We want a sidewalk delivery robot to sell to operators who run fleets of them for restaurants and grocers. The shop loads an order, the robot finds its own way along the pavement, and the customer takes the order out. Plan on 300 a year.

It carries 25 kg at 8 km/h, through a 12-hour shift of which it drives about a quarter. A 400 x 400 x 270 mm insulated bag has to go in from above. Driving straight, keep it under 750 mm wide and 1.05 m long for shop doors and vans, and it must turn right round on a 1.2 m pavement. Keep it under 80 kg empty. Fully loaded it climbs a 15% ramp and holds there with the power off. If the power fails at full speed on the flat, it stops within 2 m. All four wheels should stay on the ground with one of them on a 100 mm tree root, and nothing may break when one side drops off a 150 mm kerb. Drivers must spot it behind parked cars, so something bright has to reach 1.15 m or higher.

The cargo lid works by itself, bears a hand leaning on it with 100 N, and never closes with more than 150 N. Depot staff swap the battery without tools, and the robot also tops up unattended where it waits. Our customers' gear is 48 V. The cargo compartment comes out for washing. It works outdoors all year, -20 to +45 °C, and everything electrical is IP66. We're a sheet-metal and machining shop: nobody here welds aluminium, and two fitters put everything together by hand.

---

## What the pavement asks

I take 70 kg empty, so 95 kg laden: 932 N, or 233 N a wheel.

- **Ramp:** 15% pulls back with 138 N and rolling takes about 28 N. On four 118 mm radius wheels that is 166 x 0.118 / 4 = 4.9 N·m each.
- **Kerb drop:** half the laden robot falling 150 mm brings 70 J. If the tyres give about 17 mm, the force peaks near 8 kN, or 4 kN at each wheel of that side. This sizes the running gear.
- **Energy:** computer, lidar, cameras and lamps draw about 70 W all day. Driving a quarter of the time adds about 25 W, so the average is 95 W.

## Turning round on 1.2 m

| Question | Option | At the brief's limits | Result |
|---|---|---|---|
| Steering | Front wheels, as on a car | 40° of lock on a 670 mm wheelbase needs a 3.1 m circle | out |
| | Fixed wheels that skid | scrub asks about 16 N·m of every wheel at each turn, three times the ramp's torque | out |
| | Four wheels on swinging arms | circle of 1.05 m | taken |
| Uneven ground | Rigid frame | one wheel on a root leaves another hanging | out |
| | A rocking beam on each side | each beam tilts 4.3° for 100 mm | taken |
| Lid | Hinged | stands up to 1.1 m, a lever for wind and hands | out |
| | Rigid slide | needs 465 mm of roof; 293 mm lies ahead of the opening | out |
| | Shutter | curls down inside the nose | taken |

Each wheel sits 84 mm outboard of an upright kingpin. With the kingpins at 225 mm across and 335 mm along from the centre, turning on the spot takes 56° of swing; the linkage gives 55°. The front and rear arms of one side always turn opposite ways, so one crank and two rods drive both, and two servos do the work of four. Swung 36° the other way, the wheels park crossed.

## Rockers and their pivot

Each rocker is a milled gearcase with a 50 x 40 x 3 tube fore and aft, ending in a block that holds the kingpin's taper roller bearings. It rocks 7° each way; one wheel on a 150 mm kerb takes 6.5°. Two 9.8 N/mm springs a side hold the body level, and a damper calms it.

In the drop, the tube's bare section 215 mm from the wheel sees 140 MPa in bending and 61 MPa in torsion, about 175 MPa combined before hole edges, against 240 MPa yield. At the edge of the spring seat's hole, 80 MPa in bending and 61 in torsion peak near 370 MPa, so the tube needs a thicker wall.

A kerb can catch the arms before the tyres land, so a steel skid on a 28 mm rubber pad sits under each kingpin. The pad is bonded to the axle clamp, and 4 kN there bends the clamp over the axle's end: 4 kN x 19 mm / 288 mm³ = 264 MPa, against 355 MPa yield. If only the skid's inner rim lands, the lever is 37 mm, but at about 300 MPa the clamp has closed its 0.3 mm gap to the arm, which takes the rest.

The trunnion is the tightest piece. It is a 30 mm pin with a 16 mm bore, and 8 kN acts 223 mm outboard of its outer bush: 1,784 N·m / 2,420 mm³ = 740 MPa. The 42CrMo4 must be hardened and tempered to at least 900 MPa yield. Even then the 3 mm fillet at the shoulder, with about 1.65 x 711 = 1,170 MPa, calls for a thicker pin.

## Torque at each axis

| Axis | Needs | Has |
|---|---|---|
| Wheel | 4.9 N·m on the ramp | 7 rated, 24 peak |
| Steering | about 30 N·m, both tyres scrubbing at a standstill | 24 rated, 60 peak |
| Lid belts | about 25 N, estimated | 51 N rated, 102 N peak |

Scrubbing at a standstill is brief, and a wheel that rolls round its kingpin asks far less. The wheel motors are gearless outer-rotor sets, bought frameless and built into our own rims. A spring-applied 8 N·m brake fits inside each stator, because neither motors nor crossed wheels can be trusted alone without power. Its two friction faces, at a mean radius of 29 mm and 0.35 of friction, need 394 N from the springs. The magnet that lifts them makes the brake 20 mm long, so the stator's carrier is thinned to 6.5 mm beside it. Each brake takes 1.5 A for a moment to release.

## Cargo bay and shutter

The moulded tub is 443 x 499 mm at its floor and 300 deep. With the lid open, the way in is 461 mm long and 464 wide. Thirteen hinged aluminium slats and an end bar run in acetal guides. Two belts on one cross shaft keep both ends level, and a self-locking worm motor is the lock. A safety edge reverses the lid.

Tub, rear bulkhead and tail slide out rearward as one when two keyed quarter-turn locks are opened. A blind-mate plug parts by itself.

## Chassis without welds

A folded 3 mm keel, 194 mm wide, hangs under a flat 3 mm deck. Two 2 mm side walls stand on the deck, tied by a riveted front bulkhead, a removable rear one on guide pins, and a roof plate. The flat battery slides in from the left under the deck.

| Pieces | Material | Process | What it asks of the shape |
|---|---|---|---|
| Nose, tail, hood, panels, belly, housings | ASA | injection moulding | 3 mm walls (2.5 in the housings), drafted bosses |
| Cargo tub | PP | injection moulding | 2° draft |
| Electronics boxes | PC-ABS | injection moulding | 1° draft |
| Keel, deck, walls, tray, pack | 5052-H32 | laser, folding | inner radius equal to thickness |
| Arms, gearcases, corner blocks | 6061-T6 | milling | pockets open to one face |
| Beams | 6061-T6 tube | sawing, drilling | bonded and screwed on spigots |
| Rims, motor covers | 6061-T6 | turning | round sections |
| Axles, kingpins, trunnions | 42CrMo4 | turning | bored for leads |
| Cranks, axle clamps, skids | S355 | laser | flat plates |
| Slats, end bar | 6063-T6 | extrusion | constant sections, sawn to length |
| Guides, pack rails | acetal | laser | flat outlines |
| Belt clamps | PA12 | powder printing | no tool |
| Tyres | natural rubber | moulding | cells open to both sides |
| Skid pads | natural rubber | moulding, bonded to clamp and skid | plain discs |

At 300 a year the large shell moulds are the main commitment. They earn it by carrying the sensor seats and screw bosses.

## Battery, water and wiring

The pack holds 1,170 Wh at 48 V, with a heater for winter. Guide pins lead it onto a blind-mate connector, and a solenoid bolt holds it. A 300 W wireless receiver under the keel tops it up.

The body drains; I don't try to seal it. The boards sit in two gasketed boxes in the keel and a sealed room behind the face. Motors, pack and bought units carry their own seals.

Each motor lead runs through axle, arm and kingpin, then hangs in a free 205 mm loop to its socket. Servo leads pass through the trunnions. The 12 mm plugs on both fit through kingpin and trunnion, so a wheel or servo comes off with its lead.

## Putting it together

1. Build wheels, rockers, electronics boxes, deck, nose and pack on benches.
2. Fit the pivot tube and boxes in the keel, slide in both rockers, clip and plug them.
3. Add springs and deck, then walls, shutter drive, roof, panels and nose.
4. Slide in the curtain and the cargo module; fit belly, battery and flag.

For service the belly cover and the keel's ends come off and the boxes slide out.

## Against the brief

- **25 kg:** running gear sized for it; to be tested.
- **8 km/h:** met; it takes 180 rpm on 118 mm wheels, and the motors' 150 W at 7 N·m mean 205 rpm.
- **12 hours:** narrowly missed without a top-up. 1,170 / 95 = 12.3 h, but 5% is kept for towing, which leaves 11.7 h. An hour's charging where it waits brings 300 Wh, or 3.2 h more; what the winter heater takes has to be worked out. Unless the buyer confirms such a stop in every shift, the pack must grow.
- **Bag:** met; the tightest widths are 443 mm at the floor and 461 mm at the opening, and the depth is 300.
- **Width and length:** met, 672 and 916 mm driving straight. Turning on the spot, the tyres reach about 750 mm across.
- **Turn on 1.2 m:** met, 1.05 m.
- **Under 80 kg:** 70 kg estimated; to be weighed.
- **15% ramp:** met. The brakes hold 4 x 8 / 0.118 = 271 N against 138 N, and if one fails, the other three hold 203 N. With 5 N·m each, three would hold 127 N and the robot could roll away.
- **Stop within 2 m:** met; 235 J / 271 N = 0.9 m, which leaves about half a second for the brakes to close.
- **Wheel on a 100 mm root:** about 50 N should stay on the lightest wheel; to be tested. Near the full 7° the buffers come in and an empty robot may lift a wheel.
- **Kerb drop:** not met as drawn; tubes and trunnions must change as above, then be tested. The belly clears 112 mm and the arms' lowest screws about 102 mm, so both could strike a 150 mm kerb. The skids, 71 mm from the ground, land first and give about 14 mm: half of 932 N falling 85 mm brings 40 J, and as rubber stiffens while it gives, this peaks near 8 kN, as on the tyres. The screws then still clear the kerb by about 10 mm and the belly by 25. The skids cost clearance: a wheel lifts its own over a root that it climbs, but a stone that passes just inside a wheel may be no higher than 71 mm. The belly, with only 12 mm to spare over a 100 mm root, has no room for skids of its own. At a slant the kerb's edge can pass inside the skids; tilted by 150 in 618 mm, the belly's side pods would then reach 13 mm below the kerb's top. They must be raised or armoured, and the test must include leaving the kerb at a slant.
- **Bright marker:** met; the flag tops out at 1.30 m.
- **Lid:** steady closing force met, 102 N at motor peak against 150; the jolt of the running motor has to be measured. A 100 N hand bends one slat about 2.5 mm at 55 MPa, against 170 MPa yield: met.
- **Battery swap, 48 V, washing:** 48 V and washing are met, but the cargo locks need a key, and so does the battery latch once the pack is dead or switched off. The swap thus stays open: if the buyer counts a key as a tool, the latch needs a hand release.
- **Unattended top-up:** provided; charging over a parking pad is to be tested.
- **IP66 and -20 to +45 °C:** to be tested.
- **Shop:** nothing is welded; whether two fitters can build 300 a year has to be worked out from assembly times.

Two points stay open. The brakes have no mechanical release, so towing needs that last 5% of charge; a mechanical one must be added for a dead pack. And the wheels can't climb a full kerb; routes need dropped ones, which the operators have yet to confirm.

design.py (build123d, millimetres) builds the pieces and their assembly, and ends with product, the parts list, where each made piece names the folder of its shop programs. Its other words: bodies: what moves as one, the first standing still; joins: how the copies of a body hold; joints: a tree, each at 0 in the pose drawn; after: joints that move first; holds_by: the pair that keeps a setting, or hand, or load; stops: copies that meet at the end of a range; loops: pins that close a linkage; couples: gears, screws, belts and cables; followers: pushed along until they touch; rolls: how it runs on the floor; springs: their two ends; cables: drawn only; order: each copy with the way it comes from, and how far; show: about six seconds of the product at work; comes_out: pulls right out; along: threaded on before the wire is fixed; bends: pressed aside as the other moves; in_place: wound, tied or threaded where it sits; carries: the load of its use; yearly: how many are made in a year; spec: the ratings, loads, sizes and flows of such a product; aside: pushed off its place meanwhile; drives: what moves each axis; tools: tool points with their payload. Part 1 of 5:

FILE: design.py
"""Four-wheeled sidewalk delivery robot. The face looks toward -y; +x is the robot's left; the origin is on the floor amid the wheels."""
import functools
import math

from build123d import *


# ---- Axes
WHEEL_X, WHEEL_Y, WHEEL_R = 309, 335, 118  # half track, half wheelbase, tyre radius
KINGPIN_X = 225
PIVOT_Z, ROCK = 182, 7  # rocker axis and its travel each way to the metal stops; 152 under one wheel takes 6.5
CRANK_X, CRANK_R, LEVER_R, ROD_Z = 168, 48, 50, 137  # steering linkage
CRANK_PINS = {-1: 180, 1: 4}  # angle of the pin for each end of the rocker, phased so that both arms swing alike
CRANK_RANGE = (-60, 37)  # swings the arms 55 in, to turn on the spot, and 36 out, to park crossed

# ---- White body
WALL, SEAM = 3, 0.8
BODY_X, NOSE_Y, TAIL_Y, ROOF_Z = 268, -458, 428, 638
NOSE_SEAM_Y, TAIL_SEAM_Y = -322, 345
CROWN_R, NOSE_R, TAIL_R, ROLL_R = 1300, 85, 46, 32  # crown of the face, upright corners, roof edge
CHIN_R, CHIN_Z, CHIN_SLOPE = 65, 255, 9
NOSE_HEM_Z, SIDE_HEM_Z, TAIL_HEM_Z = 262, 274, 267  # lower edges
ARCH, ARCH_RAMP = [(194, 250), (224, 283, 30), (272, 291)], [(341, 250), (392, 291)]  # (x, z) and (y, z) of the arch under each corner, 3 clear of the tyre at full lock and full bump
OPENING_X, OPENING_Y = 238, -165  # roof opening: half width, front edge
TUCK_Z, TUCK_R, TUCK = 302, 50, 14  # the sides lean in toward the hem
FACE_W, FACE_H, FACE_R, FACE_Z = 420, 243, 45, 474
POD_X, POD_Z, POD_Y = 176, 304, -462
BAY_Y = 15  # middle of the battery bay and its door
DOOR = [(182, 277), (208, 259), (160, 232)]  # half of the door's outline, (y from BAY_Y, z)
SKIRT_NOTCH = 245  # from BAY_Y to where the hem dips toward the door
DOOR_SCREWS = [(BAY_Y + k * 110, 257) for k in (-1, 0, 1)]
SIDE_CAMERA, SIDE_LAMP, SPEAKER = (-279, 558), (-251, 600), (-251, 390)  # (y, z)
LAMP_L, LAMP_H = 90, 11
GRILLE_ROWS, GRILLE_HOLES, GRILLE_PITCH, GRILLE_D = 13, 12, 5.6, 2.6  # staggered holes before each speaker
MAIN_SWITCH, SWITCH_DEPTH, SWITCH_TURN = (-251, 455), 45, 45  # (y, z) of the key switch in the right panel; it turns from run to off one way and to tow the other
SIDE_SCREWS = [(y, z) for y in (-300, 20, 300) for z in (320, 515)]
NOSE_SCREWS = [(s * 238, z) for s in (1, -1) for z in (340, 500)]  # in line with the hand holes
TAIL_SCREWS = [(s * 170, z) for s in (1, -1) for z in (375, 545)]
TAIL_CAMERA_Z, TAIL_LAMP, TAIL_SONAR_Z, STOP_Z = 570, (145, 590), 320, 480
STOP_Y, STOP_WELL = 406, (60, 76)  # floor and diameters of the well that sinks the stop button
LOCK, LOCK_D, LOCK_FLATS, LOCK_CAM = (204, 430), 22, 20, (42, 18, 3)  # the cargo module's two locks: (x, z), housing, and the cam's reach, width and thickness
FACE_CAMERA_Z, ROOF_CAMERA = 562, (-421, 657)
BROW_R, BROW_SWEEP, BROW_AXIS = 70, 200, (-356, 635)  # radii of the swelling across and along it; (y, z) of its axis
CAMERA_D, CAMERA_L, SONAR_D, SONAR_L = 16, 18, 20, 14
PIXEL, PIXELS, EYE_X, EYE_Z = 10, 10, 60, 486  # LED pitch, LEDs each way, middle of an eye
EYE_ROWS = [0, 8, 8, 6, 6, 4, 4, 2, 2, 0]  # pixels that are lit for the smile, from the bottom row up
LED_BOARD, LED_HOLES, LED_Y, LED_LEAD = (116, 120), (100, 108), -439, 53
EYE_BOX, EYE_BOX_Y, EYE_BOX_Z = (250, 160), -421, 501  # the sealed room behind the mask: size, rim and middle
MASK_T, MASK_LAP, MASK_SEAM = 2.5, 6, 0.6  # a seam of this depth runs down the middle of the face
MASK_HOLES = [(s * x, z) for s in (1, -1) for x, heights in ((178, (431, 571)), (7, (418, 546))) for z in heights]

# ---- Hood, lidar and flag
HOOD_Z, HOOD_TOP_Z, HOOD_TOP = 637, 702, 66
LIDAR_Y, LIDAR_Z, LIDAR_TOP, LIDAR_D = -332, 729, 836, 103
LIDAR_HOLES = [(s * 27, LIDAR_Y + t * 27) for s in (1, -1) for t in (1, -1)]  # 4 x M4
PEDESTAL_TOP = 756
HOOD_SCREWS = [(s * x, y) for s in (1, -1) for x, y in ((195, -255), (185, -360))]
MAST, MAST_D, MAST_FOOT_Z, SOCKET_TOP = (165, -212), 8, 650, 680
MAST_SOCKET_D, MAST_SCREW_Z, MAST_COLLAR = 18, 672, (12, 661)  # radius and top of the hood's collar round the socket
FLAG_Z, FLAG_H, FLAG_W, FLAG_SWEEP, FLAG_SLEEVE = 1118, 184, 86, 15, 40
FERRULE_D, FERRULE_DROP = 10, 12

# ---- Belly and corner housings
BELLY_Z, BELLY_RIM_Z, BELLY_TIP_Z = 112, 227, 270
BELLY_SIDE = [(-415, BELLY_TIP_Z), (-388, 150), (-295, BELLY_Z), (295, BELLY_Z), (356, 145), (378, BELLY_TIP_Z)]  # (y, z)
BELLY_X, BELLY_DRAFT = 112, 5
ROD_SLOTS = {-1: 186, 1: 214}  # outer edge of the slot for each rod, clear of it at full lock and full bump
BELLY_SCREWS = [(s * 70, y) for s in (1, -1) for y in (-178, 178)]
FINGER_ROOM = (45, 208)  # half length and bottom of the notch under the battery door
HOUSING_X, HOUSING_Y, HOUSING_Z = (140, 262), (288, 385), (168, 257)
HOUSING_SCREWS = [(158, 366), (218, 366)]
HOUSING_RISE = (172, 222, 181)  # between these x the lower edge rises to this z, and clears the steered arm at full bump

# ---- Wheel motor, in the wheel's frame: z points outward from the middle of the tyre
TYRE_W, RIM_R, RIM_Z, COVER_R, COVER_Z = 52, 74.5, 19, 79, 23
TYRE_HOLES, TYRE_SIPES = 36, 48
TREAD_GROOVE, TREAD_SLANT = (4.5, 2, 2.25), 40  # offset, width and depth of the two grooves; the cuts across the rib between them lean to and fro
TYRE_GRIP = (1.5, 1.2)  # how far the rim stretches the bore, and each cover squeezes the bead
MAGNET_R, STATOR_R, CARRIER_R, STACK_Z = 64, 58, 38, 12
SLOTS, POLES = 27, 30
COVER_SCREW_R, COVER_SCREWS, PEG_ANGLES = 70.5, 6, (30, 150, 270)
COVER_RING = (56, 8, 1.2)  # sunk ring on the inner cover: radius, width, depth
RIM_GROOVE = (66.25, 2, 1.15)  # O-ring groove: radius, width, depth
AXLE_D, AXLE_END, AXLE_FLAT, COLLAR_Z, BOSS_R = 17, -65, 7, 8, 24
COLLAR_D, KNURL, AXLE_BORE = 22, 0.08, 9
MOTOR_LEAD_D, LEAD_R, LEAD_Z = 5.5, 16.5, 4  # the lead, its bend, and the plane in which it leaves the axle
AXLE_SLOT, CARRIER_SLOT = (14, 7), (34, 9)  # the lead's way: length or reach, and width
BRAKE_D, BRAKE_BORE, BRAKE_Z, BRAKE_PCD = 75, 49, (-19, 1), 68  # it lies in the stator's bore, round the inner bearing
DISC_D, DISC_Z, DISC_FLATS, BRAKE_ROOM = 66, (-16.6, -13.6), 45, 40  # four flats on the inner cover's boss turn the brake's disc

# ---- Arm and kingpin, about the kingpin's axis
ARM_W, ARM_L, ARM_Z, ARM_STEP_Z, LEVER_Z, LEVER_W = 50, 54, (111.3, 158), 131, 146, 22
CLAMP_T, CLAMP_X, CLAMP_SCREWS = 6, 52, [(x, y) for x in (26, 43) for y in (15.5, -15.5)]
SKID_D, SKID_PAD_T, SKID_T = 40, 28, 6  # a steel disc on a rubber pad of 50 Shore A; it meets a kerb before the clamp's screws and the belly do
KINGPIN_D, KINGPIN_BORE, KINGPIN_Z, CLIP_Z, CLIP_ROOM = 25, 14, (129, 217), 135.3, 36
BLOCK_R, BLOCK_Z, CUP_Z, CUP_D, CONE_H = 30, (160, 207), (183, 186), 47, 15  # corner block and its two 32005 bearings
LAND_D, SEAL_SLEEVE_H = 30, 7.5  # on these the seals below and above the bearings run
BLOCK_POCKET, BLOCK_ROOF = [(-76, -30, 10), (-47, -18, 14)], 9
LEAD_LOOP = [(KINGPIN_X, WHEEL_Y, 222), (KINGPIN_X, WHEEL_Y, 246), (194, 302, 246), (220, 268, 250), (204, 222, 256)]  # from kingpin to plug 205 of lead hang free; the rocker's droop takes 170

# ---- Rocker
# It is sized for the laden robot's drop from a kerb of 150, with 4 kN at each wheel of a side.
BEAM_X, BEAM_W, BEAM_H, BEAM_WALL, BEAM_Y = 151, 50, 40, 3, (60, 280)
CASE_SPIGOT, BLOCK_SPIGOT, SPIGOT_ROOT = (60, (15, 45)), (40, (11, 29)), 3  # length and screws from the beam's end; the radius at the root of the gearcase's
GEARCASE_X, GEARCASE_FACE, GEARCASE_Z, SHELF_Z, SERVO_PILOT = 110, 80, (157, 214), 165, 42
SERVO_D, SERVO_H, SERVO_PCD, OUTPUT_PCD, CRANK_T = 76, 56, 60, 28, 10
OUTPUT_D, OUTPUT_PILOT, PILOT_H, HUB_D = 36, 12, 3, 41
STOP_LUG, LUG_D, LUG_H = (31, 80), 12, 9  # radius and angle from the crank's axis; it stands 3 degrees beyond each end of the range
ROD_D, ROD_L, ROD_THREAD, ROD_END_L, BALL_W = 10, 292, 24, 36, 12
TRUNNION_D, TRUNNION_BORE, TRUNNION_SCREWS, TRUNNION_PILOT = 30, 16, (52, 34), 24
TRUNNION_END, TRUNNION_FLANGE, TRUNNION_PLAY, TRUNNION_FILLET = 11, (102, 82), 0.06, 3  # flange: inner face, diameter
TRUNNION_TAP = 19
PIVOT_D, PIVOT_PCD, PIVOT_WINDOW, SLEEVE_X, SLEEVE_D = 75, 65, (48, 46), 22, 55
PIVOT_BUSH_D, PIVOT_BUSH_L, PIVOT_BUSH_T, THRUST_D, THRUST_T = 34, 16, 2, 42, 2.5  # ISO 3547 flanged bushes, at 5 MPa laden and 85 in the drop; DIN 988 washer
PIVOT_GROOVE, END_PLAY = (28.6, 1.6), 0.1  # DIN 471 for a shaft of 30; play at each flange
SPRING_Y, SPRING_D, SPRING_WIRE, SPRING_COILS, SPRING_FREE, SEAT_T = 212, 34, 3.7, 7, 95, 3  # 9.8 N/mm; much stiffer ones would lift a wheel of the empty robot on a kerb
DAMPER_X, DAMPER_EYES, DAMPER_D, EYE_W = 190, ((150, PIVOT_Z), (270, 260)), 15, 12  # eyes: (y, z) on the beam and on the post under the deck
DAMPER_POST, POST_PITCH = (10, 30, 27), 18
BUFFER_Y, BUFFER_D, BUFFER_H = 294, 25, 30  # it meets the corner block at 6 degrees, and gives 4.3 and 600 N before its cup does
BUFFER_CUP, CUP_FLOOR = (31, 36), 8  # bore and outside of the cup

# ---- Chassis and battery
DECK_Z, DECK_T, SHEET = 280, 3, 2
DECK = [(225, -392, 10), (256, -345, 10), (256, 366, 10), (236, 386, 10)]  # half of the outline
KEEL_X, KEEL_Y, KEEL_Z, KEEL_FLANGE_X, KEEL_END_Y = 97, 292, 122, 121, 270
KEEL_SCREWS = [(s * 111, y) for s in (1, -1) for y in (-275, -175, 205, 275)]
END_SCREW_Z, END_SCREW_Y, KEEL_END_Z = (224, 256), 284, 212  # with an end off, a hand reaches the plugs and the box slides out
GLAND_Y, GLAND_Z, WHEEL_SOCKET = 181, 250, (243, 256)  # (y, z) in the keel's wall: the battery's gland and, opposite, the latch's socket; each wheel's socket
END_GROMMET_Z, DECK_GROMMET_Y, GROMMET, WALL_GROMMET = 240, -215, (30, 24), (12, 8)  # hole and bore
RESISTOR, RESISTOR_Y, RESISTOR_HOLES = (98, 47, 24), 322, (58, 37)  # the deck is its heat sink
PACK_X, PACK_W, PACK_Z = (-175, 238), 290, (230, 270)
CELLS_X, CELL_ROW, MONITOR_X, VENT_Y, VENT_D = -132, 72, (-105, 20), BAY_Y - 117, 20  # the cells begin 27 behind the plug
FUSE_X, FUSE_Y = CELLS_X - 14, BAY_Y + 86  # the cap above the main fuse passes between the pads and a rail
FUSE_STRIP, FUSE_BODY, FUSE_PITCH = (41, 12, 0.8), (16, 12, 8), 30  # MIDI bolt-down fuse, to the sizes of ISO 8820-5 type SF 30
HOLDER, HOLDER_SEAT, HOLDER_STUD_L, HOLDER_EARS, HOLDER_PITCH = (48, 22, 22), 14, 10, (82, 12, 3), 70  # its holder stands on two studs in the pack's floor
CABLE_LUG, CABLE_LUG_TUBE = (23, 9.5, 1.7), (3.8, 5.5, 8)  # length, and width and thickness of the palm; bore, outside and length of the tube
PORT_X, PORT_D, PORT_THREAD_L, PORT_CAP, PORT_NUT = PACK_X[0] + 36, 50, 12, (56, 5), (60, 7)  # with the pack drawn out, the fuse is changed through this capped port in its top
TRAY_W, TRAY_END_X, TRAY_LIP = 296, PACK_X[0] - 4, 20
TRAY_RIVETS = [(x, BAY_Y + s * 160) for x in (-70, 70, 220) for s in (1, -1)]
SOCKET, PLUG, PLUG_Z, SOCKET_PITCH, PLUG_PITCH = (40, 12), (46, 18), 250, 56, 76  # the socket is on the pack, and the plug's shroud takes its nose
SOCKET_NOSE, BLADE_PITCH, SIGNAL_GRID = 10, 26, (6, 5)
GUIDE_PIN_D, GUIDE_PIN_L, GUIDE_PIN_TIP = 10, 14, (4, 10)  # it locates the pack and ties the walls to the rear bulkhead; diameter and length of its tip
PACK_PINS, PACK_PIN_PLAY = [(BAY_Y + s * 70, PLUG_Z) for s in (1, -1)], 0.4  # (y, z); they take the pack's weight in a jolt off the contacts
RAIL_X, RAIL_Y, RAIL_W, RAIL_PLAY, RAIL_RAMP = (-165, 225), 128, 12, 0.3, (25, 4)  # two rails under the deck, so far from BAY_Y, hold the pack down
RAIL_SCREWS = (-140, 30, 170)
PAD, PAD_X = (20, 100, 9.5), (-150, 210)  # two foam pads, squeezed by a quarter, press it onto the tray with 150 N
LATCH_X, LATCH_Z, LATCH_HOLE, LATCH_THROW, LATCH_SCREWS = 190, 257, 10, 10, (-170, -195)  # in the front left wheel arch, where a key reaches it from below
BOX, BOX_Y, BOX_Z, BOX_WALL, BOX_R, BOX_FEET = (162, 202), 160, (135, 188), 2.5, 12, (90, 160)  # two sealed boxes: drives in front, power behind
MEMBRANE_T, SQUEEZE, BOSS_OUT, LID_LAP = 3, 0.6, 4, 11  # rubber under each lid; how far screws and lid stand outside the wall
INVERTER, INVERTER_HOLES, INVERTER_PITCH, INVERTER_PLUGS = (86, 72), (76, 62), (76, 90), (-29, 22)  # y of the supply's and the motor's plug on the board
POWER_BOARD, POWER_HOLES, POWER_X = (170, 110), [(160, 96), (72, 96)], -19
BOARD_BOSS, BOARD_T = 9, 1.6
POWER_TERMINALS = {"battery minus": (-68, 46), "battery": (-52, 46), "contactor": (-38, 35), "bus": (-20, 46), "charger": (-74, 31), "resistor": (-22, 17),  # on the power board
                   "front right": (2, 28), "rear right": (24, 28), "rear left": (46, 28), "front left": (68, 28), "right servo": (46, 2), "left servo": (68, 2),
                   "computer": (-18, -47), "lid motor": (2, -49), "latch": (22, -49), "coil": (46, -49), "tail": (64, -47), "battery data": (-54, -49), "switch": (-69, -49)}
STRAIGHT_PLUG = (12, 44)  # diameter, and height over the panel; it passes through kingpin and trunnion
ROUND_PLUGS = {"Small": (12, 15, 26, 20), "Drive": (16, 19, 26, 22), "Main": (26, 30, 56, 28), "Servo": (16, 19, STRAIGHT_PLUG[1], 0)}  # on the lids: thread (pitch 1), body, height of the lead, reach of the elbow
SOCKET_FLAT, SOCKET_PLAY, RING_NUTS = 1, 0.2, {12: 16, 16: 20, 26: 31}  # a flat on its thread clocks each socket in its D-hole; outside of the slotted nut for each thread
# Each lid's sockets: kind, place about the box's middle, and the angle at which the lead leaves.
POWER_SOCKETS = {**{name: ("Small", (x, 20), -90) for name, x in (("lid motor", -60), ("computer", -36), ("tail", 36), ("latch", 60))},
                 "switch": ("Small", (-48, 52), -90), "charger": ("Small", (69, 52), -90), "resistor": ("Small", (62, 84), 180), "battery": ("Main", (-55, 81), -90),
                 "right servo": ("Servo", (-24, 84), -90), "left servo": ("Servo", (0, 84), -90),
                 **{name: ("Drive", (24 * k - 24, 52), -90) for k, name in enumerate(("front right", "rear right", "rear left", "front left"))}}
DRIVE_SOCKETS = {**{name: (kind, (x, -5), 90) for name, (kind, (x, _), _) in POWER_SOCKETS.items() if kind == "Drive"},
                 "front left motor": ("Drive", (14, -83), 0), "rear left motor": ("Drive", (67, -45), 90), "rear right motor": ("Drive", (-67, -45), 90), "front right motor": ("Drive", (-14, -83), 180)}
CONTACTOR, CONTACTOR_AT, CONTACTOR_PITCH, CHARGER_HOLES, CHARGER_LEAD = (32, 42, 34), (58, -42), 56, (120, 80), (66, 0)
CHARGER_SLOT = (18, 32)  # the receiver's angled plug passes through it

# ---- Upper frame, shutter and cargo tub
FRAME_X, FRAME_TOP, FRAME_Y, FRAME_LIP = 256, 626, (-392, 350), 22  # outside of the side walls
FRAME_SCREWS = [(s * 242, y) for s in (1, -1) for y in (-300, -230, 220, 320)]
REAR_FLANGE, WALL_PINS, WALL_PIN_SLOT = (20, 594), [(244, z) for z in (385, 585)], (14, 10.6)  # width and top of each wall's rear flange, (x, z) of its guide pins, and their upright slots in the rear bulkhead
WALL_WINDOWS = [(-80, 420, 150, 150), (160, 420, 230, 150)]  # y, z, length, height
BULKHEAD_Y, BULKHEAD_Z, BULKHEAD_RIVETS = -182, (284, 552), [(-196, z) for z in (310, 420, 530)]
HAND_HOLES = (175, 418, 138, 200)  # x, z, width, height; through them the nose is served
CARGO_LINK, CARGO_PLUG, CARGO_SOCKET, CARGO_PITCH = (243, 335), (30, 10), (34, 12), (42, 64)  # the cargo module's connector: (x, z), both halves and their screws
BRIDGE_Y, BRIDGE_SCREWS = (-392, -186), [(s * 243, y) for s in (1, -1) for y in (-298, -245)]
ANTENNA = (-100, -280)
SLAT_PITCH, SLATS, SLAT_X, SLAT_Z, SLAT_R = 36, 13, 253.2, 602, 4
SLAT_TOP, SLAT_NECK, SLAT_WALL = 8, 0.7, 1.2  # a slat is a closed box from its neck up
SLAT_RAMP, SLAT_SEAL = ((-4.6, SLAT_NECK), (-8.8, SLAT_TOP)), 2.4  # the flank of the groove between two slats, and the strip on it
LID_Y, END_BAR_W, LID_TRAVEL = 277, 64, 465  # LID_Y: the first hinge when shut
BEND_Y, BEND_R, GUIDE_T = -311, 57, 8  # the track turns down inside the nose
RUNNER, KEEPER = (-12, -SLAT_R, 284), (SLAT_TOP + 1, 19, 296)  # edges of the two guides from the hinge line, and their lower ends
GUIDE_SCREWS, GUIDE_SCREW_Z = {RUNNER: (*range(320, -171, -70), -300), KEEPER: (320, 110, -100, -300)}, 350  # y along the roof, z in the nose
SHAFT_Y, IDLER_Y, SHAFT_Z, SHAFT_D, BUSH_D = -215, 330, 572, 8, 10
IDLER_SLOT = 5  # travel that tightens the belt
BELT_X, BELT_W, BELT_PITCH, PULLEY_TEETH = 248, 6, 5, 16  # T5
PULLEY_R = PULLEY_TEETH * BELT_PITCH / (2 * math.pi)
BELT_R = (PULLEY_R - 0.4, PULLEY_R + 0.6)  # inside and back of the belt
SHAFT_L, SHAFT_FLAT = 2 * FRAME_X + 6, (8, 0.8)  # length and depth of a flat
LID_MOTOR_W, LID_SEAL_T, EDGE_LEAD_X = 33, 12.7, 70
SHAFT_FLATS = (BELT_X - 9, 9 - BELT_X, -LID_MOTOR_W - 5)  # under the set screws of the pulleys and the motor
BELT_CLAMP_Y, BELT_CLAMP_X, BELT_CLAMP_PITCH, BELT_JAW = 295, 231, 14, 9
MAGNET, MAGNET_AT, REED_Z = (6, 3), (247, 578.5), 568  # its axis lies along the reeds: it gives 6 mT at each end of the travel, and closes the reed 5 before
LID_MOTOR_SCREWS, LID_MOTOR_RIVETS = [(SHAFT_Y + s * 15, SHAFT_Z + dz) for s in (1, -1) for dz in (13, -35)], [(18, 512), (18, 538)]
COMPUTER, COMPUTER_Z, COMPUTER_HOLES = (180, 120, 55), 400, (160, 100)
TUB, TUB_Y, TUB_DRAFT, TUB_Z = (464, 520, 300), 82, 2, 283
TUB_FEET = [(s * 198, y) for y in (-115, 285) for s in (1, -1)]
TUB_DRAINS, DRAIN_D = TUB_FEET[2:], 5.5  # plugged; with the module drawn out for a wash they drain behind the robot
TUB_SCREW_X, TUB_SPACERS, TUB_PIN, TUB_SEAT_D = 120, {551: 6, 322: 14}, (70, 322), 12  # height and length of the spacers to the rear bulkhead; (x, z) of the pins in front

LEAD_IN = 0.5
SEAT_PRESS, CUP_PRESS = 0.02, 0.06  # how much tighter than a ball bearing, and than a taper bearing's cup, its seat is bored
PITCHES = {3: 0.5, 4: 0.7, 5: 0.8, 6: 1, 8: 1.25}
CLINCH = {4: (5.4, 7.9), 5: (6.4, 8.7)}  # hole and body of the self-clinching nuts
DECK_LOW, KEEL_FLOOR, WALL_X = DECK_Z - DECK_T, KEEL_Z + DECK_T, FRAME_X - SHEET
BRIDGE_TOP = FRAME_TOP + DECK_T

X, Y, Z = Vector(1, 0, 0), Vector(0, 1, 0), Vector(0, 0, 1)
BASE = (Align.CENTER, Align.CENTER, Align.MIN)
HANG = (Align.CENTER, Align.CENTER, Align.MAX)
FRONT = Plane.XZ  # sketches in (x, z); its normal is -y
SIDE = Plane.YZ  # sketches in (y, z); its normal is +x


def tan(degrees):
    return math.tan(math.radians(degrees))


def polar(r, degrees):
    return r * math.cos(math.radians(degrees)), r * math.sin(math.radians(degrees))


def ring(r, count, start=0):
    return [polar(r, start + 360 * k / count) for k in range(count)]


def grid(size, x=0, y=0):
    return [(x + s * size[0] / 2, y + t * size[1] / 2) for s in (1, -1) for t in (1, -1)]


def at(x, y, z, way=Z):
    """A place whose own z axis points along way."""
    return Plane((x, y, z), x_dir=Y if way.X else X, z_dir=way).location


def outline(points, plane=Plane.XY, r=0):
    """A closed outline; a third number, or r, rounds a corner, and a negative one chamfers it."""
    with BuildSketch() as sketch:
        with BuildLine():
            Polyline(*[p[:2] for p in points], close=True)
        make_face()
        for p in points:
            if radius := p[2] if len(p) > 2 else r:
                (fillet if radius > 0 else chamfer)(sketch.vertices().sort_by_distance(p[:2])[0], abs(radius))
    face = sketch.face()
    return plane * (face if face.normal_at().Z > 0 else -face)


def hull(circles, plane=Plane.XY):
    """The outline stretched round circles (x, y, radius), listed counter-clockwise; radius 0 is a corner."""
    pairs = list(zip(circles, circles[1:] + circles[:1]))
    normals = [math.degrees(math.atan2(b[1] - a[1], b[0] - a[0]) - math.acos((a[2] - b[2]) / math.dist(a[:2], b[:2]))) for a, b in pairs]
    with BuildSketch() as sketch:
        with BuildLine():
            for k, (a, b) in enumerate(pairs):
                if a[2]:
                    CenterArc(a[:2], a[2], normals[k - 1], (normals[k] - normals[k - 1]) % 360)
                Line(*[Vector(c[:2]) + Vector(polar(c[2], normals[k])) for c in (a, b)])
        make_face()
    face = sketch.face()
    return plane * (face if face.normal_at().Z > 0 else -face)


def level(z):
    return Plane.XY.offset(z)


def both_sides(half):
    return half + [(-p[0], *p[1:]) for p in reversed(half)]


def turned(points):
    """Half of the section of a round piece, as (radius, z)."""
    return outline(points, FRONT)


def folded(points, t, plane):
    """The section of sheet t thick along a centre line, bent square with an inner radius of t."""
    corners, edges = [Vector(p) for p in points], ([], [])
    ways = [(b - a).normalized() for a, b in zip(corners, corners[1:])]
    for k, p in enumerate(corners):
        before, after = ways[max(k - 1, 0)], ways[min(k, len(ways) - 1)]
        turn = round(before.cross(after).Z)
        left = Z.cross(before + after if turn else after) * (t / 2)
        for side, edge in zip((1, -1), edges):
            edge.append((*tuple(p + left * side)[:2], abs(turn) * (t if turn == side else 2 * t)))
    return outline(edges[0] + edges[1][::-1], plane)


def flange(a, b, way, reach, t=SHEET):
    """A leg bent square toward way. From a to b runs the outer corner, with the sheet on its left as seen from the leg's tip."""
    a, b = Vector(a), Vector(b)
    with BuildPart() as leg:
        extrude(folded([(-3 * t, t / 2), (-t / 2, t / 2), (-t / 2, reach)], t, Plane(a, x_dir=(b - a).cross(way), z_dir=a - b)), (b - a).length, dir=b - a)
    return leg.part


def block(x, y, z, mode=Mode.ADD):
    """Adds a box between two limits on each axis to the open part."""
    with Locations((sum(x) / 2, sum(y) / 2, sum(z) / 2)):
        Box(*[abs(b - a) for a, b in (x, y, z)], mode=mode)


def holes(places, d, depth):
    """Cuts a hole into the open part from each place, against the place's z axis."""
    with Locations(*places):
        Cylinder(d / 2, depth, align=HANG, mode=Mode.SUBTRACT)


def bores(places, d, depth):
    """Holes that fit something, each with its lead-in."""
    holes(places, d, depth)
    with Locations(*places):
        Cone(d / 2, d / 2 + LEAD_IN, LEAD_IN, align=HANG, mode=Mode.SUBTRACT)


def tapped(places, d, depth):
    """Blind threads, drilled three pitches deeper."""
    holes(places, d, depth)
    holes(places, d - PITCHES[d], depth + 3 * PITCHES[d])


def countersinks(places, d, depth):
    """Clearance holes for ISO 10642 screws of size d."""
    holes(places, d + 0.5, depth)
    with Locations(*places):
        Cone(d / 2, 1.12 * d, 0.62 * d, align=HANG, mode=Mode.SUBTRACT)


def boss(d, length, draft=1):
    """A moulded boss that runs from its tip at the origin toward -z."""
    with BuildPart() as part:
        Cone(d / 2 + length * tan(draft), d / 2, length, align=HANG)
    return part.part


def lid_screws(size, out=BOSS_OUT):
    w, h = size
    return grid((w + 2 * out, h / 2)) + grid((w / 2, h + 2 * out))


def lid_stops(places):
    """Collars round the screws, on which a lid lands when its rubber is squeezed by a fifth."""
    add([place * Pos(0, 0, MEMBRANE_T - SQUEEZE) * boss(5.6, MEMBRANE_T - SQUEEZE) for place in places])


def pilots(places, d, depth, within=None):
    """Cored holes with draft, for thread-forming screws; within the room of a shell they end at its wall."""
    pin = boss(d, depth, -0.6)
    add([place * pin & within if within else place * pin for place in places], mode=Mode.SUBTRACT)


# ======== Outer shapes. Each is a solid body; "inset" gives the same body so far below the surface.
def nose_plan(inset, rear=NOSE_SEAM_Y + 100):
    def side(y):
        return BODY_X - inset + (y - NOSE_SEAM_Y) * tan(1)
    with BuildSketch() as plan:
        Polygon((side(rear), rear), (-side(rear), rear), (-side(-500), -500), (side(-500), -500), align=None)
        with Locations((0, NOSE_Y + CROWN_R)):
            Circle(CROWN_R - inset, mode=Mode.INTERSECT)
        fillet(plan.vertices().sort_by(Axis.Y)[:2], NOSE_R - inset)
    return plan.sketch


def end_cap(plan, inset, top, bottom, bottom_r, open_y):
    """A plan raised between two sloping planes and rounded at both, except along its open side."""
    with BuildPart() as cap:
        extrude(Pos(0, 0, 150) * plan, 550, dir=Z)
        for plane, radius in ((top, ROLL_R), (bottom, bottom_r)):
            split(bisect_by=plane.offset(-inset), keep=Keep.BOTTOM)
            face = cap.faces().sort_by(lambda f: -f.normal_at().dot(plane.z_dir))[0]
            fillet([e for e in face.edges() if abs(e.center().Y - open_y) > 1], radius - inset)
    return cap.part


def pod(side, inset):
    with BuildPart() as bulge:
        with BuildSketch(FRONT.offset(-POD_Y - inset)):
            with Locations((side * POD_X, POD_Z)):
                RectangleRounded(44 - inset, 36 - 2 * inset, 16 - inset)
        with BuildSketch(FRONT.offset(-POD_Y - 42)):
            with Locations((side * (POD_X + 3), POD_Z)):
                RectangleRounded(104 - 3 * inset, 50 - 2 * inset, 20 - inset)
        loft()
        fillet(bulge.faces().sort_by(Axis.Y)[0].edges(), 6 - inset)
    return bulge.part


@functools.cache
def nose_body(inset):
    top = Plane((0, NOSE_SEAM_Y, ROOF_Z), z_dir=(0, -tan(1.2), 1))
    chin = Plane((0, NOSE_Y, CHIN_Z), z_dir=(0, -tan(CHIN_SLOPE), -1))
    with BuildPart() as body:
        add(end_cap(nose_plan(inset), inset, top, chin, CHIN_R, NOSE_SEAM_Y + 100))
        add([pod(side, inset) for side in (1, -1)])
    return body.part


@functools.cache
def tail_body(inset):
    front = TAIL_SEAM_Y - 60
    half = [(BODY_X - inset + (TAIL_SEAM_Y - front) * tan(1), front), (BODY_X - inset - (TAIL_Y - inset - TAIL_SEAM_Y) * tan(1), TAIL_Y - inset, TAIL_R - inset)]
    top = Plane((0, TAIL_SEAM_Y, ROOF_Z), z_dir=(0, tan(2.5), 1))
    bottom = Plane((0, TAIL_SEAM_Y, TAIL_HEM_Z - 15), z_dir=(0, tan(2), -1))
    return end_cap(outline(both_sides(half)), inset, top, bottom, 35, front)


@functools.cache
def side_body(inset):
    knee = TUCK_Z - (TUCK_R - inset) * tan(TUCK / 2)
    section = [(200, ROOF_Z - inset), (BODY_X - inset, ROOF_Z - inset, ROLL_R - inset), (BODY_X - inset, knee, TUCK_R - inset), (BODY_X - inset - (knee - 200) * tan(TUCK), 200), (200, 200)]
    with BuildPart() as body:
        extrude(outline(section, FRONT), 420, both=True)
    return body.part


def hood_plan(z, half, front, rear, crown, front_r, rear_r):
    with BuildSketch(level(z)) as plan:
        with BuildLine():
            edge = front + crown - math.sqrt(crown ** 2 - half ** 2)
            ThreePointArc((-half, edge), (0, front), (half, edge))
            Polyline((half, edge), (half, rear), (-half, rear), (-half, edge))
        make_face()
        fillet(plan.vertices().sort_by(Axis.Y)[:2], front_r)
        fillet(plan.vertices().sort_by(Axis.Y)[-2:], rear_r)
    return plan.sketch


def hood_rim(z, grow=0.0, front=0.0):
    inset = BODY_X - OPENING_X + SEAM - grow
    return hood_plan(z, BODY_X - inset, NOSE_Y + inset + front, OPENING_Y, CROWN_R - inset, NOSE_R - inset, 8)


@functools.cache
def hood_body(inset):
    steep = inset / 2  # the steep front needs more offset than the shallow sides
    with BuildPart() as body:
        loft([hood_rim(HOOD_Z - inset, front=steep), hood_plan(HOOD_TOP_Z - inset, HOOD_TOP, LIDAR_Y - HOOD_TOP + steep, LIDAR_Y + HOOD_TOP, 400, 58, 58)], ruled=True)
        if inset < WALL:
            extrude(hood_rim(HOOD_Z - inset, front=steep), WALL - inset, dir=-Z)
    return body.part


def belly_pod_plan(z, inset):
    rise = (z - BELLY_Z) / (BELLY_RIM_Z - BELLY_Z)
    x, front, rear = 229 + 21 * rise - inset, -112 - 22 * rise + inset, 122 + 86 * rise - 1.3 * inset
    return outline(both_sides([(60, front - (x - 60) * tan(25)), (x, front), (x, rear), (60, rear + (x - 60) * tan(15))]), level(z))


@functools.cache
def belly_body(inset):
    top = BELLY_TIP_Z + 30
    with BuildPart() as spine:
        with BuildSketch(SIDE) as flank:
            (y0, z0), (y1, z1), (y4, z4), (y5, z5) = BELLY_SIDE[:2] + BELLY_SIDE[-2:]
            add(outline([(y0 + (y0 - y1) * (top + 10 - z0) / (z0 - z1), top + 10), *[(*p, 45) for p in BELLY_SIDE[1:-1]], (y5 + (y5 - y4) * (top + 10 - z5) / (z5 - z4), top + 10)]))
            if inset:
                offset(amount=-inset)
        extrude(amount=150, both=True)
        extrude(outline(both_sides([(BELLY_X - inset - 20 * tan(BELLY_DRAFT), BELLY_Z - 20), (BELLY_X - inset + (top - BELLY_Z) * tan(BELLY_DRAFT), top)]), FRONT), 500, both=True, mode=Mode.INTERSECT)
        fillet([e for e in spine.edges() if abs(e.center().X) > 50 and e.center().Z < top - 1], 16 - inset)
    with BuildPart() as pods:
        loft([belly_pod_plan(BELLY_Z + inset, inset), belly_pod_plan(BELLY_RIM_Z + 5, inset)], ruled=True)
        fillet([e for e in pods.edges() if abs(e.center().X) > 200 and BELLY_Z + 20 < e.center().Z < BELLY_RIM_Z], 20 - inset)
        fillet([e for e in pods.edges().group_by(Axis.Z)[0] if abs(e.center().X) > 100], 10 - inset)
    with BuildPart() as body:
        add([spine.part, pods.part])
        for x, y in BELLY_SCREWS:  # wells that sink the screw heads and stand against the keel
            with Locations((x, y, BELLY_Z - 1)):
                Cone(10 + inset, 8 + inset, KEEL_Z - WALL - BELLY_Z + 1 + inset, align=BASE, mode=Mode.SUBTRACT)
    return body.part


def belly_above():
    """What lies over the belly's rim, which is low along the rockers and rises into the nose and tail."""
    rim = [(-500, BELLY_TIP_Z), (-345, BELLY_TIP_Z), (-320, BELLY_RIM_Z), (310, BELLY_RIM_Z), (335, BELLY_TIP_Z), (500, BELLY_TIP_Z), (500, 400), (-500, 400)]
    with BuildPart() as room:
        extrude(outline(rim, SIDE), 400, both=True)
    return room.part


@functools.cache
def housing_body(inset, end):
    (x0, x1), (y0, y1), (z0, z1) = HOUSING_X, HOUSING_Y, HOUSING_Z
    with BuildPart() as body:
        with BuildSketch(level(z0)):
            with Locations(((x0 + x1) / 2 - 20, end * (y0 + y1) / 2)):
                RectangleRounded(x1 - x0 + 40 - 2 * inset, y1 - y0 - 2 * inset, 22 - inset)
        extrude(amount=z1 - z0 - inset, taper=1.2)
        fillet(body.edges().group_by(Axis.Z)[-1], 13 - inset)
    return body.part


# ======== Shells
def face_outline(grow=0.0):
    with BuildSketch(FRONT.offset(-NOSE_Y - 50)) as shape:
        with Locations((0, FACE_Z)):
            RectangleRounded(FACE_W + 2 * grow, FACE_H + 2 * grow, FACE_R + grow)
    return shape.sketch


def face_body(inset):
    with BuildPart() as body:
        extrude(Pos(0, 0, 300) * nose_plan(inset), 350, dir=Z)
    return body.part


NOSE_HEM = Plane((0, NOSE_SEAM_Y, SIDE_HEM_Z - 2), z_dir=(0, (NOSE_HEM_Z - SIDE_HEM_Z + 2) / 100, 1))


def arches(end):
    """The room over both wheels of one end."""
    (start, low), (_, top) = ARCH_RAMP
    with BuildPart() as room:
        extrude(outline(ARCH + [(ARCH[-1][0], low)], FRONT.offset(-end * start)), 200, dir=end * Y)
        extrude(outline([(end * y, z) for y, z in ARCH_RAMP + [(start, top)]], SIDE), 2 * BODY_X, mode=Mode.SUBTRACT)
        mirror(about=SIDE)
    return room.part


def make_nose():
    with BuildPart() as nose:
        add(nose_body(0))
        add(nose_body(WALL), mode=Mode.SUBTRACT)
        screws = [at(x, FRAME_Y[0], z, Y) for x, z in NOSE_SCREWS]
        add([place * boss(7.5, 42) & nose_body(WALL / 2) for place in screws])
        pilots(screws, 2.9, 42, nose_body(WALL))
        sonars = [at(s * POD_X, POD_Y + SONAR_L, POD_Z, Y) for s in (1, -1)]
        add([place * boss(SONAR_D + 4, SONAR_L - 2) for place in sonars])
        holes(sonars, SONAR_D + 0.1, 30)
        extrude(face_outline(), 80, mode=Mode.SUBTRACT)
        extrude(hood_rim(FRAME_TOP - 10, SEAM), 40, dir=Z, mode=Mode.SUBTRACT)
        split(bisect_by=FRONT.offset(SEAM - NOSE_SEAM_Y))
        split(bisect_by=NOSE_HEM)
        add(arches(-1), mode=Mode.SUBTRACT)
    return nose.part


TAIL_SEAT = FRAME_Y[1] + SHEET


def stop_well(grow=0):
    with BuildPart() as well:
        with Locations(at(0, STOP_Y - grow, STOP_Z, Y)):
            Cone(*[d / 2 + grow for d in STOP_WELL], TAIL_Y - STOP_Y, align=BASE)
    return well.part


def tail_wells():
    """The rooms down which the tail's screws and the stop button are reached."""
    with BuildPart() as wells:
        add(stop_well())
        with Locations(*[at(x, TAIL_SEAT + WALL, z, Y) for x, z in TAIL_SCREWS]):
            Cone(6, 6 + (TAIL_Y - TAIL_SEAT) * tan(1.5), TAIL_Y - TAIL_SEAT, align=BASE)
    return wells.part


def lock_outline(play=0.0):
    """The double-flatted shank of a quarter-turn lock of size 22."""
    with BuildSketch() as shape:
        Circle((LOCK_D + play) / 2)
        Rectangle(LOCK_FLATS + play, 2 * LOCK_D, mode=Mode.INTERSECT)
    return shape.sketch


def make_tail():
    with BuildPart() as tail:
        add(tail_body(0))
        add(tail_body(WALL), mode=Mode.SUBTRACT)
        add([at(x, TAIL_SEAT, z, -Y) * boss(17, TAIL_Y - TAIL_SEAT - 1.5, 1.5) for x, z in TAIL_SCREWS])
        add(stop_well(WALL))
        add(tail_wells(), mode=Mode.SUBTRACT)
        holes([at(x, TAIL_SEAT + WALL, z, Y) for x, z in TAIL_SCREWS], 5.5, WALL)
        for x, z, d, length in [(0, TAIL_CAMERA_Z, CAMERA_D, 9), *[(s * POD_X, TAIL_SONAR_Z, SONAR_D, SONAR_L) for s in (1, -1)]]:
            add(at(x, TAIL_Y - length, z, -Y) * boss(d + 4, length - 2))
            holes([at(x, TAIL_Y, z, Y)], d + 0.1, length)
        holes([at(0, STOP_Y, STOP_Z, Y)], 22.3, WALL)  # IEC 60947-5-1 hole of 22.3
        with BuildSketch(FRONT.offset(-TAIL_Y)):
            with Locations(*[(s * LOCK[0], LOCK[1]) for s in (1, -1)]):
                add(lock_outline(0.3))
        extrude(amount=WALL, mode=Mode.SUBTRACT)
        with BuildSketch(FRONT.offset(-TAIL_Y)):
            with Locations(*[(s * TAIL_LAMP[0], TAIL_LAMP[1]) for s in (1, -1)]):
                SlotOverall(LAMP_L + 0.2, LAMP_H + 0.2)
        extrude(amount=WALL, mode=Mode.SUBTRACT)
        split(bisect_by=FRONT.offset(-TAIL_SEAM_Y - SEAM), keep=Keep.BOTTOM)
        split(bisect_by=Plane((0, TAIL_SEAM_Y, TAIL_HEM_Z), z_dir=(0, tan(2), 1)))
        add(arches(1), mode=Mode.SUBTRACT)
    return tail.part


def door_outline(grow=0.0):
    with BuildSketch(SIDE.offset(230)) as shape:
        add(outline([(BAY_Y + y, z) for y, z in both_sides(DOOR)], r=8))
        if grow:
            offset(amount=grow)
    return shape.sketch

def make_side_panel(side):
    """side 1 is the left one, with the battery door; the right one has a closed skirt."""
    (tip_y, tip_z), (low_y, low_z) = DOOR[1:]
    skirt = [(tip_y + 6, tip_z - 2)] + [(low_y, low_z)] * (side < 0)
    front, rear = NOSE_SEAM_Y + SEAM / 2, TAIL_SEAM_Y - SEAM / 2
    hem = [(front, SIDE_HEM_Z - 2), (BAY_Y - SKIRT_NOTCH, SIDE_HEM_Z, 10), *[(BAY_Y - y, z) for y, z in skirt], *[(BAY_Y + y, z) for y, z in skirt[::-1]], (BAY_Y + SKIRT_NOTCH, TAIL_HEM_Z + 3, 10), (rear, TAIL_HEM_Z)]
    with BuildPart() as panel:
        add(side_body(0))
        add(side_body(WALL), mode=Mode.SUBTRACT)
        extrude(outline(hem + [(rear, 700), (front, 700)], SIDE.offset(OPENING_X)), 40, mode=Mode.INTERSECT)
        if side > 0:
            extrude(door_outline(2), 50, mode=Mode.SUBTRACT)
        screws = [at(FRAME_X, y, z, -X) for y, z in SIDE_SCREWS]
        add([place * boss(7.5, 10) for place in screws])
        pilots(screws, 2.9, 9)
        add(at(BODY_X - 9, *SIDE_CAMERA, -X) * boss(CAMERA_D + 4, 7))
        holes([at(BODY_X, *SIDE_CAMERA, X)], CAMERA_D + 0.1, 9)
        with BuildSketch(SIDE.offset(BODY_X - WALL)):
            with Locations(SIDE_LAMP):
                SlotOverall(LAMP_L + 0.2, LAMP_H + 0.2)
            for k in range(GRILLE_ROWS):
                with Locations((SPEAKER[0], SPEAKER[1] + (k - GRILLE_ROWS // 2) * polar(GRILLE_PITCH, 60)[1])):
                    with GridLocations(GRILLE_PITCH, 0, GRILLE_HOLES - 1 + k % 2, 1):
                        Circle(GRILLE_D / 2)
            if side < 0:
                with Locations(MAIN_SWITCH):
                    add(lock_outline(0.3))
        extrude(amount=WALL, mode=Mode.SUBTRACT)
        if side < 0:
            mirror(about=SIDE, mode=Mode.REPLACE)
    return panel.part


def make_battery_door():
    with BuildPart() as door:
        add(side_body(0))
        add(side_body(WALL), mode=Mode.SUBTRACT)
        extrude(door_outline(), 50, mode=Mode.INTERSECT)
        screws = [at(PACK_X[1], y, z, -X) for y, z in DOOR_SCREWS]
        add([place * boss(7.5, 25) & side_body(WALL / 2) for place in screws])
        pilots(screws, 2.9, 14)
    return door.part


def hood_brow(inset):
    """The soft swelling round the roof camera: a patch of a barrel that lies across the hood."""
    y, z = BROW_AXIS
    with BuildPart() as brow:
        with BuildSketch(level(z)):
            with Locations((0, y + BROW_R - BROW_SWEEP)):
                Circle(BROW_SWEEP - inset)
            with Locations((0, y + BROW_R)):
                Rectangle(180, 2 * BROW_R, mode=Mode.INTERSECT)
        revolve(axis=Axis((0, y, z), X))
        block((-90, 90), (NOSE_Y, y - 30), (HOOD_Z + 1, HOOD_TOP_Z - 8), Mode.INTERSECT)
    return brow.part


def mast_collar(inset):
    r, top = MAST_COLLAR
    with BuildPart() as collar:
        with Locations((*MAST, top - inset)):
            Cone(r + 16 - inset / 2, r - inset / 2, 20, align=HANG)
    return collar.part


def hood_moulding():
    with BuildPart() as hood:
        add([hood_body(0), hood_brow(0), mast_collar(0)])
        add([hood_body(WALL), hood_brow(WALL), mast_collar(WALL)], mode=Mode.SUBTRACT)
        lip_z = SLAT_Z + SLAT_R + 5  # the lip closes the gap over the shutter
        extrude(outline([(OPENING_Y - 0.2, HOOD_Z - 1), (OPENING_Y - 0.6, lip_z), (OPENING_Y - 2.4, lip_z), (OPENING_Y - 2.8, HOOD_Z - 1)], SIDE), OPENING_X - 9, both=True)
        screws = [at(x, y, BRIDGE_TOP, -Z) for x, y in HOOD_SCREWS]
        under = extrude(hood_rim(FRAME_TOP), HOOD_Z - FRAME_TOP - 2, dir=Z, mode=Mode.PRIVATE)
        add([place * boss(7.5, 40) & (under + hood_body(WALL / 2)) for place in screws])
        pilots(screws, 2.9, 40, under + hood_body(WALL))
        holes([at(0, LIDAR_Y, HOOD_TOP_Z)], 112.2, 6)
        holes([at(*MAST, HOOD_TOP_Z)], MAST_SOCKET_D + 0.6, 60)
    return hood.part


def make_hood():
    with BuildPart() as hood:
        add(hood_moulding())
        holes([at(0, ROOF_CAMERA[0] - 5, ROOF_CAMERA[1], -Y)], CAMERA_D + 0.1, 30)
    return hood.part


def make_face_window():
    with BuildPart() as window:
        add(face_body(0.5))
        add(face_body(WALL), mode=Mode.SUBTRACT)
        extrude(face_outline(-0.6), 80, mode=Mode.INTERSECT)
        holes([at(0, NOSE_Y, FACE_CAMERA_Z, -Y)], 31, 5)
    return window.part


EYE_LID = at(0, EYE_BOX_Y, EYE_BOX_Z, Y)


def eye_box():
    """The wall round LED boards and camera, with the bosses for its lid."""
    screws = [EYE_LID * Pos(p) for p in lid_screws(EYE_BOX)]
    with BuildPart() as wall:
        for inset, draft, mode in ((0, -0.6, Mode.ADD), (2, 0.6, Mode.SUBTRACT)):
            with BuildSketch(Plane(EYE_LID)):
                RectangleRounded(EYE_BOX[0] - 2 * inset, EYE_BOX[1] - 2 * inset, 6 - inset)
            room = extrude(amount=-36, taper=draft, mode=mode)
        add([place * boss(9, 36, 0.6) for place in screws])
        add([EYE_LID * Pos(p) * boss(9, 36, 0.6) - room for p in lid_screws(EYE_BOX, 0)])
        lid_stops(screws)
        pilots([place * Pos(0, 0, MEMBRANE_T - SQUEEZE) for place in screws], 2.9, 40, face_body(WALL + MASK_T))
        add(face_body(WALL + 1), mode=Mode.INTERSECT)
    return wall.part


def make_face_mask():
    with BuildPart() as mask:
        add(face_body(WALL))
        add(face_body(WALL + MASK_T), mode=Mode.SUBTRACT)
        extrude(face_outline(MASK_LAP), 80, mode=Mode.INTERSECT)
        add(eye_box())
        with Locations(at(0, NOSE_Y + WALL + 1, FACE_CAMERA_Z, -Y)):
            Cone(15.2, 10, 10, align=BASE)
        holes([at(0, NOSE_Y - 10, FACE_CAMERA_Z, -Y)], CAMERA_D + 0.1, 20)
        screws = [at(x, LED_Y, z, Y) for s in (1, -1) for x, z in grid(LED_HOLES, s * EYE_X, EYE_Z)]
        add([place * boss(6.5, 17) & face_body(WALL + 1) for place in screws])
        pilots(screws, 2.4, 8.6)
        with BuildSketch(FRONT.offset(-LED_Y)):
            with Locations((EYE_X, EYE_Z), (-EYE_X, EYE_Z)):  # every pixel of a board looks through this opening
                RectangleRounded(PIXELS * PIXEL + 4, PIXELS * PIXEL - 1, 4)
            with Locations(*MASK_HOLES):
                Circle(1.5)
        extrude(amount=20, both=True, mode=Mode.SUBTRACT)
        extrude(outline(both_sides([(SEAM, NOSE_Y + WALL - 1), (SEAM / 2, NOSE_Y + WALL + MASK_SEAM)]), level(FACE_Z)), FACE_H, both=True, mode=Mode.SUBTRACT)
    return mask.part


def make_belly():
    with BuildPart() as belly:
        add(belly_body(0))
        add(belly_body(WALL), mode=Mode.SUBTRACT)
        add(belly_above(), mode=Mode.SUBTRACT)
        for side in (1, -1):  # the rockers and their rods leave the side pods here
            for end, reach in ROD_SLOTS.items():
                slot = [(side * 124.5, 100), (side * reach, 100), (side * (reach + 1.6), 240), (side * 122.9, 240)]
                extrude(outline(slot, FRONT.offset(-side * end * 185)), 85, both=True, mode=Mode.SUBTRACT)
        half, low = FINGER_ROOM  # fingers hook the battery door here
        extrude(outline([(BAY_Y + y, *rest) for y, *rest in both_sides([(half + 10, BELLY_RIM_Z + 3), (half, low, 8)])], SIDE.offset(230)), 40, mode=Mode.SUBTRACT)
        holes([at(x, y, KEEL_Z) for x, y in BELLY_SCREWS], 5.5, WALL)
    return belly.part


def make_corner_housing(end):
    """end -1 is the front left one, and turned about the rear right; end 1 is its mirror image."""
    (x0, x1), (y0, y1), (z0, z1) = HOUSING_X, HOUSING_Y, HOUSING_Z
    with BuildPart() as housing:
        add(housing_body(0, end))
        add(housing_body(2.5, end), mode=Mode.SUBTRACT)
        split(bisect_by=SIDE.offset(x0))
        extrude(outline([(x0 - 1, z0 - 1), (x0 + 28, z0 - 1), (x0 + 26, z0 + 15, 5), (x0 - 1, z0 + 15)], FRONT), 400, both=True, mode=Mode.SUBTRACT)
        extrude(outline([(end * (y1 - 20), z0 - 1), (end * (y1 - 26), 200, 8), (end * (y0 - 1), 200), (end * (y0 - 1), z0 - 1)], SIDE), 300, mode=Mode.SUBTRACT)  # room for the arm
        foot, crest, hem = HOUSING_RISE
        extrude(outline([(foot, z0), (x1 + 1, z0), (x1 + 1, hem), (crest, hem, 60)], FRONT), 400, both=True, mode=Mode.SUBTRACT)
        with BuildSketch(level(z0)):  # the rocker comes in here
            with Locations((x0, end * y0)):
                RectangleRounded(150, 38, 6)
        extrude(amount=z1 - z0 + 1, taper=0.7, mode=Mode.SUBTRACT)
        with BuildSketch(level(z1)):  # the kingpin's nut and the wheel's lead rise into these openings, and the buffer's cup hangs through
            add(hull([(x, end * BUFFER_Y, BUFFER_CUP[1] / 2 + 3) for x in (x0, LEAD_LOOP[2][0])]))
            with Locations((KINGPIN_X, end * (WHEEL_Y - 4))):
                SlotOverall(51, 43, rotation=90)
            add(hull([(x, end * y, 15) for x, y, _ in LEAD_LOOP[1:3]]))
        extrude(amount=-6, mode=Mode.SUBTRACT)
        screws = [at(x, end * y, DECK_Z - DECK_T) for x, y in HOUSING_SCREWS]
        add([place * boss(7.5, DECK_Z - DECK_T - z1 + 1, 1.5) for place in screws])
        pilots(screws, 2.9, DECK_LOW - z1)
    return housing.part


PEDESTAL = [(52, HOOD_TOP_Z - 3), (56, HOOD_TOP_Z - 3, -LEAD_IN), (56, HOOD_TOP_Z), (65, HOOD_TOP_Z), (65, HOOD_TOP_Z + 1), (56, PEDESTAL_TOP - 1), (55, PEDESTAL_TOP), (52, PEDESTAL_TOP, -LEAD_IN)]
MAST_SOCKET = [(0, BRIDGE_TOP), (MAST_SOCKET_D / 2, BRIDGE_TOP, -LEAD_IN), (MAST_SOCKET_D / 2, SOCKET_TOP, -3), (0, SOCKET_TOP)]


def make_pedestal():
    with BuildPart() as pedestal:
        revolve(turned(PEDESTAL), Axis.Z)
    return pedestal.part


def make_mast_socket():
    with BuildPart() as socket:
        revolve(turned(MAST_SOCKET), Axis.Z)
        holes([at(0, 0, SOCKET_TOP)], MAST_D + 0.1, SOCKET_TOP - MAST_FOOT_Z)
        tapped([at(0, 0, BRIDGE_TOP, -Z)], 5, 11)
        holes([at(0, MAST_SOCKET_D / 2, MAST_SCREW_Z, Y)], 4, MAST_SOCKET_D / 2)  # a set screw lets the mast be changed
    return socket.part


def flag_body(inset):
    """All that lies behind the flag's two vanes, which sweep back from the mast."""
    y = inset - 7.6
    with BuildPart() as body:
        extrude(outline([(0, y), (150, y + 150 * tan(FLAG_SWEEP)), (150, 80), (-150, 80), (-150, y + 150 * tan(FLAG_SWEEP))], level(-50)), FLAG_H + 100)
    return body.part


def flag_socket():
    with BuildPart() as room:
        Cone(FERRULE_D / 2 + 0.4, FERRULE_D / 2 + 0.03, FLAG_SLEEVE, align=BASE)
    return room.part


def make_flag():
    half = [(18, 0, 8), (FLAG_W - 3, 62, 14), (FLAG_W - 3, FLAG_H + 3, 8)]
    with BuildPart() as flag:
        add(flag_body(0))
        add(flag_body(2.4), mode=Mode.SUBTRACT)
        extrude(outline(half + [(0, FLAG_H - 22, 8)] + both_sides(half)[3:], FRONT), 60, both=True, mode=Mode.INTERSECT)
        sleeve = extrude(hull([(0, 0, FERRULE_D / 2 + 2), (-7.8, -10, 0), (7.8, -10, 0)]), FLAG_SLEEVE + 2, mode=Mode.PRIVATE)
        add(sleeve & flag_body(1))
        add(flag_socket(), mode=Mode.SUBTRACT)
    return flag.part


def make_flag_ferrule():
    return make_sleeve(MAST_D, FERRULE_D, FLAG_SLEEVE + FERRULE_DROP)


# ======== Wheel
def make_tyre():
    """As moulded, of 55 Shore A, before the rim and the covers grip it."""
    r, w, bore, bead = WHEEL_R - TYRE_W / 2, TYRE_W / 2, RIM_R - TYRE_GRIP[0], RIM_Z + TYRE_GRIP[1]
    groove, width, depth = TREAD_GROOVE
    with BuildPart() as tyre:
        with BuildSketch(FRONT):
            with BuildLine():
                ThreePointArc((r, -w), (WHEEL_R, 0), (r, w))
                Polyline((r, w), (COVER_R + 0.3, COVER_Z + 0.5), (COVER_R + 0.3, bead), (bore, bead), (bore, -bead), (COVER_R + 0.3, -bead), (COVER_R + 0.3, -COVER_Z - 0.5), (r, -w))
            make_face()
            with Locations((WHEEL_R, groove), (WHEEL_R, -groove)):
                Rectangle(2 * depth, width, mode=Mode.SUBTRACT)
        revolve(axis=Axis.Z)
        for way in (1, -1):
            with BuildPart(mode=Mode.PRIVATE) as cut:
                extrude(outline([(way * s * groove * tan(TREAD_SLANT) + t * width / 2, s * groove) for s, t in ((1, 1), (1, -1), (-1, -1), (-1, 1))], SIDE.offset(WHEEL_R + 0.5 - depth)), depth)
            with PolarLocations(0, TYRE_SIPES // 2, start_angle=way * 180 / TYRE_SIPES):
                add(cut.part, mode=Mode.SUBTRACT)
        with BuildSketch():  # the airless tyre springs on a ring of cells
            with PolarLocations(r - 1.5, TYRE_HOLES):
                SlotOverall(12, 8)
        extrude(amount=w + 1, both=True, mode=Mode.SUBTRACT)
        for side in (1, -1):
            with BuildPart(mode=Mode.PRIVATE) as sipe:
                extrude(outline([(WHEEL_R - a, side * b) for a, b in [(-1, 7.5), (3, 7.5), (7, 15), (15, 22), (15, 27), (-1, 27)]], FRONT), 1.3, both=True)
            with PolarLocations(0, TYRE_SIPES, start_angle=side * 90 / TYRE_SIPES):
                add(sipe.part, mode=Mode.SUBTRACT)
    return tyre.part


CAP_FACE = [(77, COVER_Z), (77, 25.6), (74.5, 27), (56, 27), (53, 25.6), (52.6, 24.8), (50.4, 24.8), (50, 26.2), (48.5, 27), (18.5, 27), (17, 25.8), (0, 25.8)]
CAP_BACK = [(0, 23.8), (17.8, 23.8), (19.3, 25), (47.8, 25), (48.6, COVER_Z), (54.4, COVER_Z), (56.6, 25), (74, 25), (74.8, COVER_Z)]


def make_hub_cap():
    with BuildPart() as cap:
        revolve(turned(CAP_FACE + CAP_BACK), Axis.Z)
        with Locations(*[(*polar(COVER_SCREW_R, a), RIM_Z + 0.4) for a in PEG_ANGLES]):
            Cylinder(1.9, 6, align=BASE)  # pegs that locate the cap on the outer cover
    return cap.part


RIM = [(MAGNET_R + 0.03, -RIM_Z, -LEAD_IN), (RIM_R, -RIM_Z, -LEAD_IN), (RIM_R, RIM_Z, -LEAD_IN), (MAGNET_R + 0.03, RIM_Z, -LEAD_IN), (MAGNET_R + 0.03, 17), (MAGNET_R - 2, 17), (MAGNET_R - 2, STACK_Z + 1), (MAGNET_R + 0.03, STACK_Z + 1)]
BEARING_Z = COLLAR_Z + 12  # outer face of each 6203
COVER_INSIDE, SEAL_BOSS_Z, BRAKE_FLOOR, BEARING_RELIEF = 17.3, BEARING_Z + 8, 0.7 - BRAKE_Z[0], 0.8
COVER = [(20 - SEAT_PRESS / 2, BEARING_Z), (20 - SEAT_PRESS / 2, COLLAR_Z + 1, -LEAD_IN), (BOSS_R, COLLAR_Z + 1, -LEAD_IN), (BOSS_R, COVER_INSIDE), (MAGNET_R, COVER_INSIDE, -LEAD_IN), (MAGNET_R, RIM_Z), (COVER_R, RIM_Z), (COVER_R, COVER_Z, -1)]
OUTER_COVER = COVER + [(0, COVER_Z), (0, BEARING_Z + BEARING_RELIEF), (17, BEARING_Z + BEARING_RELIEF), (17, BEARING_Z)]
INNER_COVER = COVER + [(22, COVER_Z), (19, SEAL_BOSS_Z), (15, SEAL_BOSS_Z, -LEAD_IN), (15, BEARING_Z)]
COLLAR_R = (COLLAR_D + KNURL) / 2  # over the knurl, which takes the motor's torque
AXLE = [(AXLE_BORE / 2, AXLE_END, -1), (AXLE_D / 2, AXLE_END, -1), (AXLE_D / 2, -COLLAR_Z), (COLLAR_R, -COLLAR_Z), (COLLAR_R, COLLAR_Z, -LEAD_IN), (AXLE_D / 2, COLLAR_Z), (AXLE_D / 2, BEARING_Z, -LEAD_IN), (AXLE_BORE / 2, BEARING_Z)]
CARRIER_Z = COLLAR_Z - 0.5
